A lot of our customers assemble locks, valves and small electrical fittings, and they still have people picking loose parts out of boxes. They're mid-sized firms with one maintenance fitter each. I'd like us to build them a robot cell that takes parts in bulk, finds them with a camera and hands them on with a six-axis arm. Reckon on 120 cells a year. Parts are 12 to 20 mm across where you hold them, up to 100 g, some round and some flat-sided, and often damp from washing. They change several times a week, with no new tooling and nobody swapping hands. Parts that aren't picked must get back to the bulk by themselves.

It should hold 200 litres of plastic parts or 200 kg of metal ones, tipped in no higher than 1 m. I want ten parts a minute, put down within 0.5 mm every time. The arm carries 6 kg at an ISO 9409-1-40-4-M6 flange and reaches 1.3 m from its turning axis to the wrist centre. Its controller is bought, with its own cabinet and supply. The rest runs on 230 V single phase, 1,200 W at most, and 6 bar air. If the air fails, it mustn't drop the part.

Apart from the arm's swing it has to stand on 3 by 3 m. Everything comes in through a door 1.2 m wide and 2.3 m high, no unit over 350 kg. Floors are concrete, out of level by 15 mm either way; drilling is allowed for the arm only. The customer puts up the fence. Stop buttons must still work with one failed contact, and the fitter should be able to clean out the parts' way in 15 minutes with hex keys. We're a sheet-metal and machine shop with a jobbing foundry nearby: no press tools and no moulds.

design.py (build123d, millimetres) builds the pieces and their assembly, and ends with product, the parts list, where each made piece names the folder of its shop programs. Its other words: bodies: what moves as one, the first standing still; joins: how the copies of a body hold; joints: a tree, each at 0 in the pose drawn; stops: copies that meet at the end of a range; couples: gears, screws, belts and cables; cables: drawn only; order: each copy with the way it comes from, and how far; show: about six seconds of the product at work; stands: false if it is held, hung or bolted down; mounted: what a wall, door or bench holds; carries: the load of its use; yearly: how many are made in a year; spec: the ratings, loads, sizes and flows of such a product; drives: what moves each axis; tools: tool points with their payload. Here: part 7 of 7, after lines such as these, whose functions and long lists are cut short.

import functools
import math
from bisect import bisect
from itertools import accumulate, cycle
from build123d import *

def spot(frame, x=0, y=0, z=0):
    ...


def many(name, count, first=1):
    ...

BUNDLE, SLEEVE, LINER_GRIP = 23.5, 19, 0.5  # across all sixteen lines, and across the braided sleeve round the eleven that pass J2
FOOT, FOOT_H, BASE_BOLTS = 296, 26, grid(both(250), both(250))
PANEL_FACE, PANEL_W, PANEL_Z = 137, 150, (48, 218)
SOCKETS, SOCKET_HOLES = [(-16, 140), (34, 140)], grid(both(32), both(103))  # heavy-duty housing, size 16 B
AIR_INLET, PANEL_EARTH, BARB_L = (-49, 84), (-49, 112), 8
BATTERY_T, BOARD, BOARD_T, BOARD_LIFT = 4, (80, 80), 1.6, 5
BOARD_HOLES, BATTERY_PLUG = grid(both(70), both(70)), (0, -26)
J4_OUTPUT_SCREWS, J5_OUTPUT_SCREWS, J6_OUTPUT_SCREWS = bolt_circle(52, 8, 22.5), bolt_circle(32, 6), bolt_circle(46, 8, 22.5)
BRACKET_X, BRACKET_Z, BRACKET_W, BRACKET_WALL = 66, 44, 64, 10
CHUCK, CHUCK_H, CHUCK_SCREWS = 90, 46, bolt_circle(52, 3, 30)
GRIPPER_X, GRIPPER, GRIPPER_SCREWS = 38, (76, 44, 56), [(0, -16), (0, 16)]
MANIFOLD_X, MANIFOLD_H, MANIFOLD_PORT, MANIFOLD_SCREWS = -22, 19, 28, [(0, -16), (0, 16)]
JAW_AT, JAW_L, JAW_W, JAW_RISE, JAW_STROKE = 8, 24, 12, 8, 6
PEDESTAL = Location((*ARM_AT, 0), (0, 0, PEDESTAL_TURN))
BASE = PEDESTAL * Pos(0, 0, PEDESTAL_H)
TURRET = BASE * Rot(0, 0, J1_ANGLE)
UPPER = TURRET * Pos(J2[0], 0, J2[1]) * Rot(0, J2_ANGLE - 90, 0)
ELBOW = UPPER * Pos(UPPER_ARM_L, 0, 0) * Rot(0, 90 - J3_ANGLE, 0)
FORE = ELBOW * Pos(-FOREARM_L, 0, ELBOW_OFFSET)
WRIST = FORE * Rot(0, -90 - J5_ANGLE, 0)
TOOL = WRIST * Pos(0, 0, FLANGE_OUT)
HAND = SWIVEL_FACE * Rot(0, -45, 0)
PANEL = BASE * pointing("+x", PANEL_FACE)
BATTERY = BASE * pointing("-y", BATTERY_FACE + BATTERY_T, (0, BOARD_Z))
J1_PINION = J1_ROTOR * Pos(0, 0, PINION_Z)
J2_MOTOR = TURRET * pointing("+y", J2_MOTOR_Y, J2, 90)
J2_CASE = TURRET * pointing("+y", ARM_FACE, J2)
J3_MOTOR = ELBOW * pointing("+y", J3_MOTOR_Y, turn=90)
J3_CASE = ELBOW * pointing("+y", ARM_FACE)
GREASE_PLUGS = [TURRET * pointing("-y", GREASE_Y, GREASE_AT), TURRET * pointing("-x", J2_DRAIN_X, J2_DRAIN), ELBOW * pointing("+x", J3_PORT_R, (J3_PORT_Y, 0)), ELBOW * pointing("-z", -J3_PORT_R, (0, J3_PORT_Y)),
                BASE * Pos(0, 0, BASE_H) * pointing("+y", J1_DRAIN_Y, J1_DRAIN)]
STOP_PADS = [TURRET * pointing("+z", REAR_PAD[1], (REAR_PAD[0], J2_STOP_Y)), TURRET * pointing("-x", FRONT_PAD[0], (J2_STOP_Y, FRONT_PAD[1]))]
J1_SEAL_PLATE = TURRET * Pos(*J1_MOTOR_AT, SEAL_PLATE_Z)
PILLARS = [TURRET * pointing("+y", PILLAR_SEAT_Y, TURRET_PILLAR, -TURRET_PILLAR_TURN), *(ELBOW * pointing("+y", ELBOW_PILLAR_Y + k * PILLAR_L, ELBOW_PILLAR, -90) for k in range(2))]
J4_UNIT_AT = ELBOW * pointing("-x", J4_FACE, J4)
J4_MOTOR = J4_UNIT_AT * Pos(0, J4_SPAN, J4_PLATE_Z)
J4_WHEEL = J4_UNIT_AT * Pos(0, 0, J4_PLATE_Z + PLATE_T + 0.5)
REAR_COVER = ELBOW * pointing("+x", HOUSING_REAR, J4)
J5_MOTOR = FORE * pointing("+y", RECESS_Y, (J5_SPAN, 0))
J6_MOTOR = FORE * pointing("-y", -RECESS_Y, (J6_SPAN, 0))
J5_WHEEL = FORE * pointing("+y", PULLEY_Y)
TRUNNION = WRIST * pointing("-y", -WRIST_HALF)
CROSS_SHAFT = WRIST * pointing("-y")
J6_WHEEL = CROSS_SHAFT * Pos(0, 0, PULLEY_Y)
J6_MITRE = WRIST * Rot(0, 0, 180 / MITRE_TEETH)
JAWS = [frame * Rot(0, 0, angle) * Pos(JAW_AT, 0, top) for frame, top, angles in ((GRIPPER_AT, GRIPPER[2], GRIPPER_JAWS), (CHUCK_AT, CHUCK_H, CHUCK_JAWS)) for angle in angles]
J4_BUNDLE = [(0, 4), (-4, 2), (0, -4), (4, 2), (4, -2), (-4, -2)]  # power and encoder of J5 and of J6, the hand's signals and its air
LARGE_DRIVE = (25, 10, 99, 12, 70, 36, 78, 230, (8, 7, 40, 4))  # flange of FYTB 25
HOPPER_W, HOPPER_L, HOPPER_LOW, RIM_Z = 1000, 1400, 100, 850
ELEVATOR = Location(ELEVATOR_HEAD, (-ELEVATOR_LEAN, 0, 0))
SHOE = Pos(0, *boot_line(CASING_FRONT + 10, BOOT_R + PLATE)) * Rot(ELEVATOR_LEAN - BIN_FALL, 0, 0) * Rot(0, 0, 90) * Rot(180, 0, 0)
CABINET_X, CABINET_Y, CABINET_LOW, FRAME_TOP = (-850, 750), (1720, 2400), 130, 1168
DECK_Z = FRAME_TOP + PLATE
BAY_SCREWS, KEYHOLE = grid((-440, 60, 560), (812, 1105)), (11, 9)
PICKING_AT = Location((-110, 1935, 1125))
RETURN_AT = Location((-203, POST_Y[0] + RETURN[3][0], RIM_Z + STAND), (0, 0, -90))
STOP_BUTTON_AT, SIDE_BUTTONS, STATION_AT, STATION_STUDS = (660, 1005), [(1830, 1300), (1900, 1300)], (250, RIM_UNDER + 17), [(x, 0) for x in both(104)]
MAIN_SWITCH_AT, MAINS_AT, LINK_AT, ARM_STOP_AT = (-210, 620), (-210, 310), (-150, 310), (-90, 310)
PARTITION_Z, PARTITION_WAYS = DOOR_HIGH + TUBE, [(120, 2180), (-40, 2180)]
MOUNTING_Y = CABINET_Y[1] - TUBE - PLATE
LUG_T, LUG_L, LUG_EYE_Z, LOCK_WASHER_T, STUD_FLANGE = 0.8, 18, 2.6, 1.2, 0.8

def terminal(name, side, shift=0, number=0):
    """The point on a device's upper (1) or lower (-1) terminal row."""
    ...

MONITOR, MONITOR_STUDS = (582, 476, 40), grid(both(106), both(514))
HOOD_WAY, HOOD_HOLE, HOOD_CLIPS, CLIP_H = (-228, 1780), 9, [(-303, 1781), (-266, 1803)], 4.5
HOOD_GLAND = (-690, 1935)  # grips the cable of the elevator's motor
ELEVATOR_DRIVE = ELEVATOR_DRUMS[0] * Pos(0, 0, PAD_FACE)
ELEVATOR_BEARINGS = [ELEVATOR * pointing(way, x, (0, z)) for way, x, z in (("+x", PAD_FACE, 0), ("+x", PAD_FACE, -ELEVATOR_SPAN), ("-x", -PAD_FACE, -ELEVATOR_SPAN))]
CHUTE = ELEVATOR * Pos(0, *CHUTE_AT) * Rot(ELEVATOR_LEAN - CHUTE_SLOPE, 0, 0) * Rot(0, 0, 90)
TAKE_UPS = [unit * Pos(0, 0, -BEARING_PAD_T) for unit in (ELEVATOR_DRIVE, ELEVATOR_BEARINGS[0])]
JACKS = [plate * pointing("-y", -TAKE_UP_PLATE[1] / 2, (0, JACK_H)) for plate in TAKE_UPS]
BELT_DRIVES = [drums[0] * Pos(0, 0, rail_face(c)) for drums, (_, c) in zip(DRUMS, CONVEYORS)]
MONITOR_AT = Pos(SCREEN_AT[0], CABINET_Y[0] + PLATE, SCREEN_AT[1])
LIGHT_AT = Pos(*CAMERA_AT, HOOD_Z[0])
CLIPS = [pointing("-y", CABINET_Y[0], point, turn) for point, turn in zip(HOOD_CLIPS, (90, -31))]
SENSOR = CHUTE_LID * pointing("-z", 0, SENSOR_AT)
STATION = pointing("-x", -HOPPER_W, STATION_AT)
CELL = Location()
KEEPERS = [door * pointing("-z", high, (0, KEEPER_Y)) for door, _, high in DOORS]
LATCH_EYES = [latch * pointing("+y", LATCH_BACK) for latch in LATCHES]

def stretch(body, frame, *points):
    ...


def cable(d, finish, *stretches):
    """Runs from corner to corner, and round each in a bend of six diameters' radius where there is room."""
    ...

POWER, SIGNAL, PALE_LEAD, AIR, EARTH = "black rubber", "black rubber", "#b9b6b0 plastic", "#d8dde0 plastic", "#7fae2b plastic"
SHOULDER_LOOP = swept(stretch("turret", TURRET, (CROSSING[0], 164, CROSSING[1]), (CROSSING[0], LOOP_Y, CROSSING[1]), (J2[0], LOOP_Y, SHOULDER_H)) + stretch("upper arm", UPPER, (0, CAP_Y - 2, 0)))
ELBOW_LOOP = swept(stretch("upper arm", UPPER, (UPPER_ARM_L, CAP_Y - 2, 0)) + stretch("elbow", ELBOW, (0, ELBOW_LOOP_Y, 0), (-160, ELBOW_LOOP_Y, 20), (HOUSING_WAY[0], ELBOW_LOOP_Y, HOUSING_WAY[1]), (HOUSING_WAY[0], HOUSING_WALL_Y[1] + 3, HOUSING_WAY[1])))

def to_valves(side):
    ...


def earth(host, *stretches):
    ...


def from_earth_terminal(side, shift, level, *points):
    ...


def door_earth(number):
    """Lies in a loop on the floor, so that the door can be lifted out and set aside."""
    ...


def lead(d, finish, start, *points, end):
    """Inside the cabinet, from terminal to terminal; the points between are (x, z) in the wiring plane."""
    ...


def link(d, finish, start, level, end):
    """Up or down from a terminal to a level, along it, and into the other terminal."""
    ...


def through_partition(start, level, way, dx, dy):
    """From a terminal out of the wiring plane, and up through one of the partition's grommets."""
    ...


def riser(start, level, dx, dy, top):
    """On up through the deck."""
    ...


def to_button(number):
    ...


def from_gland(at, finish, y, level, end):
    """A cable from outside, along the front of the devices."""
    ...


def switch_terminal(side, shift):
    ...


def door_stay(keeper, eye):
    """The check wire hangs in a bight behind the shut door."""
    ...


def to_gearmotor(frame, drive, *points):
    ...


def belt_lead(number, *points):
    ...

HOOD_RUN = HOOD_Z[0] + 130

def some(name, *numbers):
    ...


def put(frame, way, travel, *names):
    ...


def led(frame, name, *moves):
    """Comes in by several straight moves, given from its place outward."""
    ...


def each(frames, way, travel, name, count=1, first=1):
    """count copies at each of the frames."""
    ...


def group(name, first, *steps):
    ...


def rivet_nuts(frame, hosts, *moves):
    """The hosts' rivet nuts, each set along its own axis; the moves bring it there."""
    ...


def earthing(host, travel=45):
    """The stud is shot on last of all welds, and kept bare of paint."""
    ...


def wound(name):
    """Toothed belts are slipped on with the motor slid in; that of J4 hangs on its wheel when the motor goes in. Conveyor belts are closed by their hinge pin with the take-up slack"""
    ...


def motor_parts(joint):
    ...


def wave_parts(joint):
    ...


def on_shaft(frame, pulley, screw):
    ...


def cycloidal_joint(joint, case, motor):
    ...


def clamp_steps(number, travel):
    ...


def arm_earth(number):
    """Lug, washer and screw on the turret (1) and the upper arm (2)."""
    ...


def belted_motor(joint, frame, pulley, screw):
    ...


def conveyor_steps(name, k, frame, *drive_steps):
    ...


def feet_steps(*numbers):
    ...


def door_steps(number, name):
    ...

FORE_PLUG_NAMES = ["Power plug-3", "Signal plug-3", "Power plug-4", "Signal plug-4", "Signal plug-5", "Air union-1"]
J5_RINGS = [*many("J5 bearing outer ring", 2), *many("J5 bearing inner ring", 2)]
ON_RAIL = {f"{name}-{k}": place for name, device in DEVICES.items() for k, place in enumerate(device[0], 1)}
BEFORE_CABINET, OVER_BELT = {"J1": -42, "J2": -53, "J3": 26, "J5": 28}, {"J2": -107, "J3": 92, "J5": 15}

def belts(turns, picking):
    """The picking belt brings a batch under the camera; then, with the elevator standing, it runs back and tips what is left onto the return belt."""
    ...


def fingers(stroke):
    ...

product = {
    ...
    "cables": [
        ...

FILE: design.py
        cable(SLEEVE, "black plastic", SHOULDER_LOOP), cable(SLEEVE, "black plastic", ELBOW_LOOP), cable(4, SIGNAL, to_valves(1)), cable(4, AIR, to_valves(-1)),
        earth("Connector plate-1", stretch("frame", PANEL, (SOCKETS[0][0] - 8, 174, -10), (SOCKETS[0][0] - 8, 174, -45), (PANEL_EARTH[0], 152, -45))),
        *(cable(4, AIR if y else SIGNAL, stretch("flange", HAND, (MANIFOLD_X + 13, y, BRACKET_Z + 9), (GRIPPER_X - 28, y, BRACKET_Z + 9))) for y in (-8, 0, 8)),
        *(cable(4, AIR if x else SIGNAL, stretch("flange", HAND, (MANIFOLD_X + x, 23, BRACKET_Z + 9), (MANIFOLD_X + x, 58 - x, BRACKET_Z + 9), (BRACKET_X + 12 - x, 68 - x, 0), (BRACKET_X + 12 - x, CHUCK / 2, 0))) for x in (-6, 0, 6)),
        cable(4, SIGNAL, stretch("frame", BATTERY, (*BATTERY_PLUG, BATTERY_T + BOARD_LIFT + BOARD_T + 7), (*BATTERY_PLUG, 62)), stretch("frame", BASE, (PANEL_FACE - 50, SOCKETS[1][0], 108), (PANEL_FACE - 10, SOCKETS[1][0], 108))),
        # feeder
        from_gland(MAINS_AT, POWER, MOUNTING_Y - 90, 480, switch_terminal(-1, 0)),
        lead(7, POWER, switch_terminal(1, 0), (*switch_terminal(1, 0)[:2], 745), (*terminal("Breaker", 1)[:2], 745), end=terminal("Breaker", 1)),
        link(7, POWER, terminal("Breaker", -1, 8), 565, terminal("Contactor", -1, 15)),
        link(7, POWER, terminal("Breaker", -1, -8), 545, terminal("Power supply", -1, -15)),
        link(7, POWER, terminal("Contactor", 1, 15), 715, terminal("Contactor", 1, 15, 1)),
        link(7, POWER, terminal("Contactor", -1, 15, 1), 520, terminal("Inverter", 1, -20)),
        link(6, POWER, terminal("Power supply", 1, 20), 745, terminal("Terminals", 1, -10)),
        link(4, POWER, terminal("Terminals", 1, 10), 730, terminal("Safety relay", 1, 8)),
        link(4, POWER, terminal("Terminals", 1, 25), 715, terminal("Logic controller", 1, -50)),
        link(5, POWER, terminal("Terminals", -1, -30), 555, terminal("Contactor", -1, -15)),
        link(5, POWER, terminal("Contactor", 1, -15), 702, terminal("Contactor", 1, -15, 1)),
        link(5, POWER, terminal("Contactor", -1, -15, 1), 535, terminal("Belt drive", 1, 5)),
        link(5, POWER, terminal("Belt drive", -1, 15), 305, terminal("Belt drive", -1, -15, 1)),
        link(5, POWER, terminal("Terminals", -1, 15), 545, terminal("Vision computer", 1, -85)),
        *(link(4, SIGNAL, terminal("Safety relay", 1, -8 - 8 * k), 740 - 12 * k, terminal("Contactor", 1, 0, k)) for k in range(2)),
        link(4, SIGNAL, terminal("Safety relay", 1, 16), 722, terminal("Logic controller", 1, -65)),
        link(5, SIGNAL, terminal("Logic controller", -1, 38), 520, terminal("Vision computer", 1, -15)),
        *(link(4, SIGNAL, terminal("Logic controller", -1, 15 * k - 60), 510 - 12 * k, end) for k, end in enumerate((terminal("Inverter", 1), terminal("Belt drive", 1, -15), terminal("Belt drive", 1, -15, 1)))),
        cable(5, SIGNAL, through_partition(terminal("Safety relay", -1, -18), 570, 1, 8, 8), stretch("frame", CELL, (560, 2240, PARTITION_Z + 60)), to_button(0)),
        cable(5, SIGNAL, riser(terminal("Safety relay", -1), 570, -13, 0, DECK_Z + 40), stretch("frame", CELL, (-730, 2280, DECK_Z + 40)), to_button(1)),
        cable(4, SIGNAL, riser(terminal("Safety relay", -1, 8), 570, 0, 13, DECK_Z + 50), stretch("frame", CELL, (-745, 2293, DECK_Z + 50)), to_button(2)),
        cable(5, SIGNAL, through_partition(terminal("Safety relay", -1, -9), 570, 1, 8, -8), stretch("frame", CELL, (-60, 2060, PARTITION_Z + 12), (-300, 1900, PARTITION_Z + 12), (-300, 1800, RIM_Z + 40),
              (-300, HOPPER_L + 40, RIM_Z + 40), (-360, HOPPER_L + 6, STATION_AT[1]), (-HOPPER_W - 16, HOPPER_L + 6, STATION_AT[1])), stretch("frame", STATION, (42, 0, 16))),
        from_gland(ARM_STOP_AT, SIGNAL, MOUNTING_Y - 160, 530, terminal("Safety relay", -1, 17)),
        from_gland(LINK_AT, SIGNAL, MOUNTING_Y - 200, 530, terminal("Logic controller", -1)),
        link(4, EARTH, switch_terminal(-1, 16), 475, terminal("Earth terminals", 1, -12)),
        link(4, EARTH, terminal("Terminals", -1, 42), 485, terminal("Earth terminals", 1, 25)),
        link(4, EARTH, terminal("Earth terminals", 1, -25), 555, terminal("Power supply", -1, 15)),
        link(4, EARTH, terminal("Earth terminals", -1, -30), 280, terminal("Inverter", -1)),
        earth("Mounting plate-1", from_earth_terminal(-1, 0, 302)),
        earth("Plate rail-1", from_earth_terminal(-1, -20, 290)),
        earth("Deck-1", through_partition(terminal("Earth terminals", 1), 470, 1, 2, 0), stretch("frame", CELL, (200, 2200, 1000), (200, 2200, FRAME_TOP - STUD_FLANGE - LUG_EYE_Z))),
        earth("Elevator side-1", stretch("frame", ELEVATOR_DRIVE, (23.4, -133, 112), (70, -133, 112), (110, -170, 112))),
        door_earth(1), door_earth(2),
        *map(door_stay, KEEPERS, LATCH_EYES),
        belt_lead(0), belt_lead(1, (-394, 2188, PARTITION_Z + 60)),
        cable(8, POWER, riser(terminal("Inverter", 1, 20), 490, -9, -9, HOOD_RUN), to_gearmotor(ELEVATOR_DRIVE, LARGE_DRIVE, *((HOOD_GLAND[0], y, HOOD_GLAND[1]) for y in (CABINET_Y[0] + 80, CABINET_Y[0] - 70)),
              *(spot(ELEVATOR_DRIVE, *point) for point in ((-120, -60, 5), (-100, -400, 5), (0, -400, 150))))),
        cable(4, SIGNAL, riser(terminal("Logic controller", -1, 25), 565, 0, 0, HOOD_RUN), stretch("frame", CELL, (HOOD_WAY[0], 1900, HOOD_RUN), (HOOD_WAY[0], 1780, HOOD_WAY[1]), (HOOD_WAY[0], 1718, HOOD_WAY[1]), (HOOD_WAY[0], 1696, HOOD_WAY[1])),
              stretch("frame", CLIPS[1], (10, 0, CLIP_H), (-92, 0, CLIP_H)), stretch("frame", SENSOR, (0, -70, 62), (0, 0, 62), (0, 0, 34))),
        cable(6, SIGNAL, riser(terminal("Vision computer", 1, 0), 500, 9, -9, HOOD_RUN), stretch("frame", LIGHT_AT, (0, 0, 150), (0, 0, 94))),
        cable(5, POWER, riser(terminal("Terminals", -1, 0), 560, 9, 9, HOOD_RUN - 20), stretch("frame", LIGHT_AT, (70, 70, 110), (70, 70, 0))),
        cable(8, SIGNAL, riser(terminal("Vision computer", 1, 40), 500, -9, 9, 1330), stretch("frame", MONITOR_AT, (140, 130, -140), (140, MONITOR[2], -140))),
    ],
    "order": [
        # the pedestal
        put(PEDESTAL, "+z", 40, *many("Sole plate", 4)), put(PEDESTAL, "+z", 40, *many("Pedestal leg", 4)),
        *(put(PEDESTAL * Rot(0, 0, 90 * k), "+y", 80, *some("Pedestal rail", k + 1), *some("Pedestal brace", k + 1)) for k in range(4)),
        put(PEDESTAL, "+z", 40, "Top plate-1"), put(PEDESTAL, "+z", 40, *many("Base dowel", 2)),
        # the wrist's drive: each shaft takes its outer bearing first and goes in with it; the other follows under a sleeve that bears on both rings, with the shaft's end on the anvil
        group("trunnion", "Trunnion-1", put(TRUNNION, "-z", 40, "Wrist bearing outer ring-1", "Wrist bearing inner ring-1"),
              group("cross shaft with bearing", "Cross shaft-1", put(TRUNNION, "+z", 40, "Shaft bearing outer ring-2", "Shaft bearing inner ring-2")), put(TRUNNION, "+z", 70, "@cross shaft with bearing"),
              put(TRUNNION, "-z", 40, "Shaft bearing outer ring-1", "Shaft bearing inner ring-1"), put(TRUNNION, "-z", 30, "Mitre gear-1"), put(CROSS_SHAFT, "+x", 40, "Mitre set screw-1")),
        group("J6 shaft", "J6 bearing sleeve-1", group("J6 shaft with bearing", "J6 shaft-1", put(WRIST, "-z", 70, "Shaft bearing outer ring-4", "Shaft bearing inner ring-4")), put(WRIST, "+z", 70, "@J6 shaft with bearing"),
              put(WRIST, "-z", 40, "Shaft bearing outer ring-3", "Shaft bearing inner ring-3"), put(J6_MITRE, "-z", 30, "Mitre gear-2"), put(J6_MITRE, "+x", 25, "Mitre set screw-2"),
              *(put(WRIST, "+z", 30, f"J6 {part}-1") for part in ("wave generator", "generator washer", "generator screw"))),
        # the elbow with the forearm and the wrist
        group("elbow", "Elbow housing-1", *cycloidal_joint("J3", J3_CASE, J3_MOTOR), put(ELBOW, "+y", 50, *many("Buffer", 2, 2)), put(ELBOW, "+y", 50, *many("Buffer screw", 2, 2)), *each(GREASE_PLUGS[2:4], "+z", 30, "Grease plug", 1, 3),
              put(ELBOW, "+y", 100, "Housing grommet-1"),
              group("J4 reducer", wave_parts("J4"), put(J4_UNIT_AT, "+z", 80, "J4 cable tube-1"), put(J4_WHEEL, "-z", 40, "J4 pulley-1"), put(J4_WHEEL, "+x", 25, "Pulley set screw-1"), put(J4_UNIT_AT, "-z", 40, *many("J4 post", 4))),
              put(J4_UNIT_AT, "+z", 90, "@J4 reducer"), put(J4_UNIT_AT, "-z", 160, *many("J4 case screw", 8)),
              belted_motor("J4", J4_MOTOR, "Motor pulley-1", 2), put(J4_UNIT_AT, "-z", 150, "@J4 drive"), wound("J4 belt-1"), put(J4_UNIT_AT, "-z", 150, *many("J4 plate screw", 4)),
              put(FORE, "-x", 40, "Forearm-1"), *(led(FORE, f"J4 output screw-{k}", (-50, 0, 0), (0, -y, -z), (0, 90, 0)) for k, (y, z) in enumerate(J4_OUTPUT_SCREWS, 1)),
              put(FORE, "-x", 170, "Fork plug-1"), put(FORE, "-x", 170, "Fork grommet-1"),
              group("wrist", "Wrist body-1", put(WRIST, "-z", 20, "Wrist clip-1"), put(WRIST, "-z", 30, "Wrist clip screw-1")),
              put(FORE, "-x", 130, "@wrist"), put(FORE, "+y", 50, *wave_parts("J5"), *J5_RINGS), put(FORE, "+y", 40, *many("J5 case screw", 8)), put(FORE, "-y", 120, *many("J5 output screw", 6)),
              put(WRIST, "+z", 100, "@J6 shaft"), put(WRIST, "+z", 40, *wave_parts("J6")[:2]), put(WRIST, "+z", 40, *many("J6 case screw", 6)), put(FORE, "-y", 70, "@trunnion"), put(FORE, "-y", 40, *many("Trunnion screw", 6)),
              belted_motor("J5", J5_MOTOR, "Motor pulley-2", 3), put(FORE, "+y", 130, "@J5 drive"), put(FORE, "+y", 40, *many("J5 plate screw", 4)), put(FORE, "+y", 30, "J5 pulley shim-1"), *on_shaft(J5_WHEEL, "J5 pulley-1", 4), wound("J5 belt-1"),
              belted_motor("J6", J6_MOTOR, "Wrist pulley-1", 5), put(FORE, "-y", 130, "@J6 drive"), put(FORE, "-y", 40, *many("J6 plate screw", 4)), put(FORE, "-y", 30, "Shaft washer-1"), *on_shaft(J6_WHEEL, "Wrist pulley-2", 6), wound("J6 belt-1"),
              put(FORE, "+y", 40, "Forearm cover-1"), put(FORE, "+y", 40, *many("Forearm cover screw", 3)), put(FORE, "-y", 40, "Forearm cover-2"), put(FORE, "-y", 40, *many("Forearm cover screw", 3, 4)),
              put(TOOL, "+z", 30, "Tool flange-1"), put(TOOL, "+z", 30, *many("Tool flange screw", 8)), put(TOOL, "+z", 30, "Tool dowel-1")),
        # the arm, from the base out
        group("arm", "Base-1", put(BASE, "+z", 40, "Stop block-1"), put(BASE, "+z", 40, *many("Stop block screw", 2)),
              group("J1 reducer", [f"J1 reducer {part}-1" for part in ("case", "carrier", "input")], put(BASE, "-z", 30, "J1 O-ring-1"), put(BASE, "+y", 40, "Grease plug-5")), put(BASE, "+z", 40, "@J1 reducer"), put(BASE, "+z", 100, *many("J1 case screw", 12)),
              put(BASE, "+z", 40, "Centre gear-1"), put(BASE, "+z", 60, *many("Centre gear screw", 6)), put(BASE, "+z", 40, "J1 shaft seal-1"), put(BASE, "+z", 50, "J1 face O-ring-1"),
              group("turret", "Turret-1", put(TURRET, "-z", 60, "Stop pin-1"), put(TURRET, "-z", 30, "Pin buffer-1"), put(TURRET, "+z", 60, "Stop pin screw-1"), *each(GREASE_PLUGS[:2], "+z", 60, "Grease plug"), put(TURRET, "+z", 30, "Breather-1"),
                    put(TURRET, "+y", 80, "Cheek grommet-1"), *(put(TURRET, "+z", 220, name) for name in arm_earth(1)), *each(STOP_PADS, "+z", 140, "J2 stop pad")),
              put(BASE, "+z", 120, "@turret"), put(BASE, "-z", 350, *many("J1 carrier screw", 8)), put(BASE, "+z", 380, "J1 cable tube-1"),
              group("J1 drive", motor_parts("J1"), group("J1 seal", "J1 seal plate-1", put(J1_SEAL_PLATE, "-z", 20, "J1 motor seal-1", "Seal plate O-ring-1")), put(J1_SEAL_PLATE, "-z", 60, "@J1 seal"),
                    put(J1_PINION, "+z", 60, "Pinion-1"), put(J1_PINION, "+y", 25, "Pinion set screw-1")), put(BASE, "+z", 230, "@J1 drive"), put(BASE, "+z", 240, *many("J1 motor screw", 4)),
              *cycloidal_joint("J2", J2_CASE, J2_MOTOR),
              group("upper arm", "Upper arm-1", put(UPPER, "-y", 30, *many("Core plug", 2)), put(UPPER, "-y", 30, "Buffer-1"), put(UPPER, "-y", 50, "Buffer screw-1"), *(put(UPPER, "+y", 70, name) for name in arm_earth(2))),
              put(UPPER, "+y", 50, "@upper arm"), put(UPPER, "+y", 100, *many("J2 output screw", 8)), put(UPPER, "-y", 50, "@elbow"), put(UPPER, "+y", 100, *many("J3 output screw", 6)),
              # the harness, from the base out; each cover closes over its plugs
              group("connectors", "Connector plate-1", put(PANEL, "-z", 40, "Harness bracket-1"), *earthing("Connector plate-1"), *clamp_steps(1, 160),
                    put(PANEL, "+z", 40, "Power socket-1", "Signal socket-1"), put(PANEL, "+z", 50, *many("Socket screw", 8)), put(PANEL, "+z", 30, "Air fitting-1")),
              put(PANEL, "+z", 220, "@connectors"), put(PANEL, "+z", 50, *many("Connector plate screw", 6)), *clamp_steps(2, 240),
              put(UPPER, "+y", 30, "Shoulder cap-1", "Elbow cap-1"), put(UPPER, "+y", 30, *many("Hub cap screw", 8)), put(UPPER, "+y", 30, *many("Grommet", 2)),
              *each(PILLARS, "+z", 150, "Harness pillar"), *clamp_steps(3, 60), *clamp_steps(4, 60),
              put(ELBOW, "+y", 180, "Web grommet-1"), put(ELBOW, "-y", 140, "Power plug-1", "Signal plug-1"), put(ELBOW, "-y", 160, "Junction cover-1"), put(ELBOW, "+y", 190, *many("Junction cover screw", 2)), put(ELBOW, "-y", 70, "Junction grommet-1"),
              put(ELBOW, "+x", 220, "Power plug-2", "Signal plug-2"), put(REAR_COVER, "+z", 160, "Rear cover-1"), put(REAR_COVER, "+z", 160, *many("Rear cover screw", 4)),
              led(FORE, "J4 cable bush-1", (-55, 0, 0), (0, 260, 0)), *(led(FORE, name, (0, 0, -z), (0, 260, 0)) for (_, z), name in sorted(zip(J4_BUNDLE, FORE_PLUG_NAMES))), put(FORE, "+y", 200, "Root plug-1"),
              group("batteries", "Battery plate-1", put(BATTERY, "+z", 20, *many("Board spacer", 4)), put(BATTERY, "+z", 20, "Battery board-1"), put(BATTERY, "+z", 30, *many("Board screw", 4))),
              put(BATTERY, "-z", 60, "@batteries"), put(BATTERY, "-z", 30, *many("Battery plate screw", 4))),
        put(BASE, "+z", 60, "@arm"), *(led(BASE, f"{name}-{k}", (0, 0, 50), (x, y, 0)) for k, (x, y) in enumerate(BASE_BOLTS, 1) for name in ("Base washer", "Base bolt")),
        # the hand
        put(TOOL, "+z", 40, "Swivel rotor-1", "Swivel stator-1"), put(TOOL, "+z", 60, *many("Stator screw", 2)), put(TOOL, "+z", 20, "Centring ring-1", "Tool dowel-2"),
        put(TOOL, "+z", 30, "Gripper bracket-1"), put(TOOL, "+z", 120, *many("Bracket screw", 4)),
        put(HAND, "+z", 30, "Parallel gripper-1", *many("Parallel jaw", 2)), put(HAND, "+z", 80, *many("Gripper screw", 2)), put(HAND, "+x", 30, "Centric gripper-1", *many("Centric jaw", 3)), put(HAND, "+x", 80, *many("Gripper screw", 3, 3)),
        *each(JAWS, "+z", 30, "Finger"), *each(JAWS, "+z", 70, "Finger screw", 2), put(HAND, "+z", 30, "Gripper valves-1"), put(HAND, "+z", 40, *many("Valve screw", 2)),

        # the cabinet
        group("cabinet frame", "Long rail-1", put(CELL, "-x", 60, "Cabinet post-1"), put(CELL, "+x", 60, "Cabinet post-2"), put(CELL, "-y", 60, "Door sill-1"), put(CELL, "-y", 60, "Mullion-1"), put(CELL, "-y", 60, "Door head-1"),
              put(CELL, "-y", 60, "Tunnel sill-1", "Long rail-3", "Deck rail-1"), put(CELL, "+y", 60, *many("Cross rail", 4), *many("Belt bearer", 2)), put(CELL, "+y", 60, "Cabinet floor-1", "Partition-1"), put(CELL, "+y", 60, *many("Cabinet post", 2, 3)),
              put(CELL, "+y", 60, *some("Long rail", 2, 4, 5), "Deck rail-2"), put(CELL, "+y", 60, *many("Plate rail", 2)), put(CELL, "+y", 40, "Cabinet back-1"), put(CELL, "-y", 40, "Apron-1"), put(CELL, "-x", 40, "Cabinet side-1"), put(CELL, "+x", 40, "Cabinet side-2"),
              put(CELL, "-z", 40, *many("Foot pad", 6, 5)), group("cabinet feet", many("Levelling foot", 6, 5), put(CELL, "+z", 60, *many("Lock nut", 6, 5))), put(CELL, "-z", 60, "@cabinet feet")),
        put(CELL, "+z", 60, "@cabinet frame"), *rivet_nuts(CELL, ("Cabinet back", "Deck rail")), *rivet_nuts(CELL, "Belt bearer", (0, 0, 120)), *rivet_nuts(CELL, "Tunnel sill", (0, 700, 0)), *rivet_nuts(CELL, "Plate rail", (0, -700, 0)),
        *earthing("Plate rail-1", 700), put(CELL, "+z", 400, *many("Partition grommet", 2)), conveyor_steps("Picking", 0, PICKING_AT), put(CELL, "+z", 140, "@Picking conveyor"), put(CELL, "+z", 120, *many("Foot screw", 4)),
        group("upper housing", "Deck-1", put(CELL, "-z", 40, "Nip guard-1"), put(CELL, "+z", 40, "Housing left-1", "Monitor panel-1"), put(CELL, "+y", 30, *many("Weld stud", 4)),
              put(CELL, "+z", 40, "Hood floor-1"), put(CELL, "+z", 40, *many("Hood beam", 2)), put(CELL, "+z", 300, "Hood top-1"), put(CELL, "-y", 40, "Hood front-1"), put(CELL, "+y", 40, "Hood back-1"),
              *earthing("Deck-1"), put(CELL, "-z", 60, "Riser grommet-1"), led(CELL, "Riser grommet-2", (0, 0, -40), (0, 600, 0)),
              *rivet_nuts(CELL, ("Housing left", "Monitor panel", "Hood top")), *rivet_nuts(CELL, "Hood floor", (0, 0, -40), (400, 0, 0)), *rivet_nuts(CELL, "Deck-", (0, 600, 0))),
        put(CELL, "+z", 80, "@upper housing"), put(CELL, "+z", 30, *many("Deck screw", 6)), led(CELL, "Deck strip-1", (0, 0, 10), (0, -100, 0)), put(CELL, "+z", 30, *many("Deck strip screw", 2)),
        put(CELL, "+x", 30, "Side window-1"), put(CELL, "+x", 30, *many("Window screw", 4)),
        group("monitor", "Monitor-1", put(CELL, "+y", 60, "Monitor bracket-1"), put(CELL, "+y", 30, *many("Monitor screw", 4))), led(CELL, "@monitor", (0, 100, 0), (-40, 0, 0), (0, 620, 0)), put(CELL, "+y", 720, *many("Monitor nut", 4)),
        group("slide", "Slide leg-1", put(CELL, "+z", 40, "Feed slide-1")), led(CELL, "@slide", (0, 0, 25), (0, 640, 0)), *(led(CELL, screw, (0, 0, 18), (0, 600, 0)) for screw in many("Slide screw", 2)),
        group("camera", "Light-1", put(CELL, "+z", 30, "Camera bracket-1"), put(CELL, "+z", 30, *many("Camera bracket screw", 2)), put(CELL, "+x", 40, "Camera-1"), put(CELL, "-x", 30, *many("Camera screw", 2))),
        put(CELL, "-z", 140, "@camera"), put(CELL, "-z", 70, *many("Light screw", 4)), put(CELL, "+z", 30, "Hood hatch-1"), put(CELL, "+z", 30, *many("Hood hatch screw", 4)), put(CELL, "-y", 30, "Hood grommet-1", *many("Cable clip", 2)),
        put(CELL, "-y", 30, "Cable gland-4"), led(CELL, "Gland nut-4", (0, 30, 0), (120, 0, 0), (0, -80, 0)),
        put(CELL, "-x", 70, "Stop button-2", "Reset button-1"), *(led(CELL, nut, (60, 0, 0), (0, 0, 60), (0, 620, 0)) for nut in many("Button nut", 2, 2)), put(CELL, "+y", 30, "Housing lid-1"), put(CELL, "+y", 30, *many("Lid screw", 4)),
        # the hopper and its elevator
        group("hopper", "Front sill-1", put(CELL, "-x", 60, "Hopper post-1"), put(CELL, "+x", 60, "Hopper post-2"), put(CELL, "+y", 60, *many("Side sill", 2)), put(CELL, "+y", 60, *many("Hopper pillar", 2)), put(CELL, "+z", 100, *many("Cross sill", 2)),
              put(CELL, "+z", 60, "Front rim-1", "Rear rim-1"), put(CELL, "+z", 60, *many("Side rim", 2)), put(CELL, "+y", 40, "Hopper back-1"), put(CELL, "-z", 40, *many("Foot pad", 4)),
              group("casing", "Elevator side-1", put(CELL, "+x", 40, "Elevator cover-1", "Elevator back-1", *many("Elevator bed", 2), "Discharge chute-1", "Elevator skirt-1"),
                    group("right side", "Elevator side-2", put(CELL, "-x", 40, "Elevator skirt-2")), put(CELL, "+x", 40, "@right side"),
                    *each(ELEVATOR_BEARINGS[1:], "+z", 30, "Bearing pad"), *each(TAKE_UPS, "+z", 30, "Jack lug"), *each(TAKE_UPS, "+z", 30, "Take-up stud", 4)), put(CELL, "+z", 800, "@casing"),
              put(CELL, "+z", 680, *many("Bin side", 2)), put(CELL, "+z", 620, *many("Bin bearer", 3)), put(CELL, "+z", 620, "Bin floor-1"), put(CELL, "+z", 620, "Right bin back-1", "Left bin back-1"),
              put(CELL, "+z", 620, "Right deflector-1", "Left deflector-1"), put(CELL, "+z", 200, "Baffle-1"), put(STATION, "+z", 30, *many("Station stud", 2)),
              *earthing("Elevator side-1"), group("hopper feet", many("Levelling foot", 4), put(CELL, "+z", 80, *many("Lock nut", 4))), put(CELL, "-z", 80, "@hopper feet"),
              put(CELL, "+x", 700, "Elevator head drum-1"), led(CELL, "Elevator tail drum-1", (300, 0, 0), (0, 0, 50), (450, 0, 0)), wound("Elevator belt-1"),
              *each(TAKE_UPS, "+z", 100, "Take-up plate"), *each(TAKE_UPS, "+z", 40, "Take-up washer", 4), *each(TAKE_UPS, "+z", 40, "Take-up nut", 4),
              *(step for k, jack in enumerate(JACKS, 1) for step in (group(f"jack {k}", f"Jack screw-{k}", put(jack, "-z", 50, f"Jack nut-{k}")), led(jack, f"@jack {k}", (0, 0, 40), (0, 150, 0)))),
              *(put(unit, "+z", 60, f"Elevator bearing-{k}", f"Elevator bearing insert-{k}") for k, unit in enumerate(ELEVATOR_BEARINGS, 1)), *each(ELEVATOR_BEARINGS, "+x", 40, "Collar screw"), put(ELEVATOR_DRIVE, "+x", 20, "Elevator key-1"),
              put(ELEVATOR_DRIVE, "+z", 130, "Elevator gearmotor-1", "Elevator worm wheel-1"), *(step for name in ("Elevator washer", "Elevator screw") for step in each([*ELEVATOR_BEARINGS, ELEVATOR_DRIVE], "+z", 130, name, 2)),
              group("boot", "Boot-1", put(ELEVATOR * SHOE, "+z", 40, "Boot shoe-1"), *rivet_nuts(CELL, "Boot shoe")), led(CELL, "@boot", (0, 0, -130), (0, -560, 0), (0, 0, 185), (700, 0, 0)),
              group("hatch", "Elevator hatch-1", *rivet_nuts(CELL, "Elevator hatch")), led(ELEVATOR, "@hatch", (0, 100, 0), (300, 0, 0), (0, -170, 0), (400, 0, 0)),
              put(CELL, "-x", 130, *many("Boot screw", 4)), put(CELL, "+x", 130, *many("Boot screw", 4, 5)),
              group("chute lid", "Chute lid-1", *rivet_nuts(CELL, "Chute lid"), put(SENSOR, "+z", 40, "Chute sensor-1"), put(SENSOR, "-z", 40, "Sensor nut-1")), put(CHUTE, "+x", 320, "@chute lid"),
              put(CHUTE, "-y", 130, *many("Chute lid screw", 2)), put(CHUTE, "+y", 130, *many("Chute lid screw", 2, 3)), put(STATION, "+z", 30, "Stop station-1"), put(STATION, "+z", 50, *many("Station nut", 2))),
        led(CELL, "@hopper", (0, 0, 85), (0, -1200, 0)), *rivet_nuts(CELL, "Rear rim", (0, 0, 120)),
        conveyor_steps("Return", 1, RETURN_AT, put(BELT_DRIVES[1], "+z", 80, "Belt gearmotor-2", "Belt worm wheel-2"), put(BELT_DRIVES[1], "+z", 80, *many("Belt gearmotor screw", 2, 3))), put(CELL, "+y", 1500, "@Return conveyor"), *feet_steps(6, 8),
        {"put": ["Belt gearmotor-1", "Belt worm wheel-1"], "path": [[0, 90, 0], [0, 0, -130], [0, 400, 0]]}, *(led(CELL, screw, (0, 80, 0), (0, 0, -130), (0, 400, 0)) for screw in many("Belt gearmotor screw", 2)),
        *(led(CELL, f"Foot screw-{k}", (0, 0, 18), (x, 0, 0), (0, 700, 0)) for k, x in ((5, 120), (7, -120))), put(CELL, "+z", 130, *some("Foot screw", 6, 8)),
        # the electrics, the bay's cover and the doors
        group("electrics", "Mounting plate-1", *rivet_nuts(CELL, "Mounting plate"), put(CELL, "-y", 30, *many("DIN rail", 2)), put(CELL, "-y", 30, *many("DIN rail screw", 4)),
              *earthing("Mounting plate-1"), *(put(CELL, "-x", 700, name) for name in sorted(ON_RAIL, key=ON_RAIL.get, reverse=True))),
        put(CELL, "-y", 700, "@electrics"), put(CELL, "-y", 700, *many("Mounting plate screw", 4)),
        put(CELL, "+y", 70, "Stop button-1", "Isolator knob-1", *many("Cable gland", 3)), put(CELL, "-y", 700, "Main switch-1", *many("Gland nut", 3)), led(CELL, "Button nut-1", (0, -60, 0), (-130, 0, 0), (0, 120, 0)),
        put(CELL, "+y", 30, "Bay cover-1"), put(CELL, "+y", 30, *many("Bay cover screw", len(BAY_SCREWS))),
        *(step for number, name in enumerate(["Front door-1", *many("Side door", 2), *many("Cabinet door", 2)], 1) for step in door_steps(number, name)),
    ],
    "show": [
        {"move": {**BEFORE_CABINET, **fingers(JAW_STROKE / 2), **belts(1, 1)}, "seconds": 0.7},
        {"move": {**OVER_BELT, **belts(2, 2)}, "seconds": 0.7},
        {"move": {"J2": -108, "J3": 86.3, "J5": 22}, "seconds": 0.4},
        {"move": fingers(-JAW_STROKE / 2), "seconds": 0.3},
        {"move": OVER_BELT, "seconds": 0.4},
        {"move": BEFORE_CABINET, "seconds": 0.6},
        {"move": {"J1": 139, "J2": -64, "J3": 36, "J4": 90, "J5": 29, "J6": 180, **belts(4, -1)}, "seconds": 1.4},
        {"move": {"J4": 0, **fingers(JAW_STROKE / 2)}, "seconds": 0.5},
        {"move": {"J1": 0, "J2": 0, "J3": 0, "J5": 0, "J6": 0, **belts(6, -4)}, "seconds": 1.1},
    ],
    "stands": False,
    "mounted": [*many("Sole plate", 4)],  # by four M16 floor anchors; hopper and cabinet stand free on their feet
    # The mass is an estimate: 145 kg for the arm, 50 for its pedestal, 220 for hopper and elevator, 200 for the cabinet. Volts and watts are those at the feeder's inlet; the arm's 4.25 kW of motors are fed by its own controller.
    "spec": {"grams": 615000, "volts": 230, "watts": 1200, "mates": [["Tool flange-1", "PCD 40"], ["Monitor bracket-1", "VESA 100"]]},
}
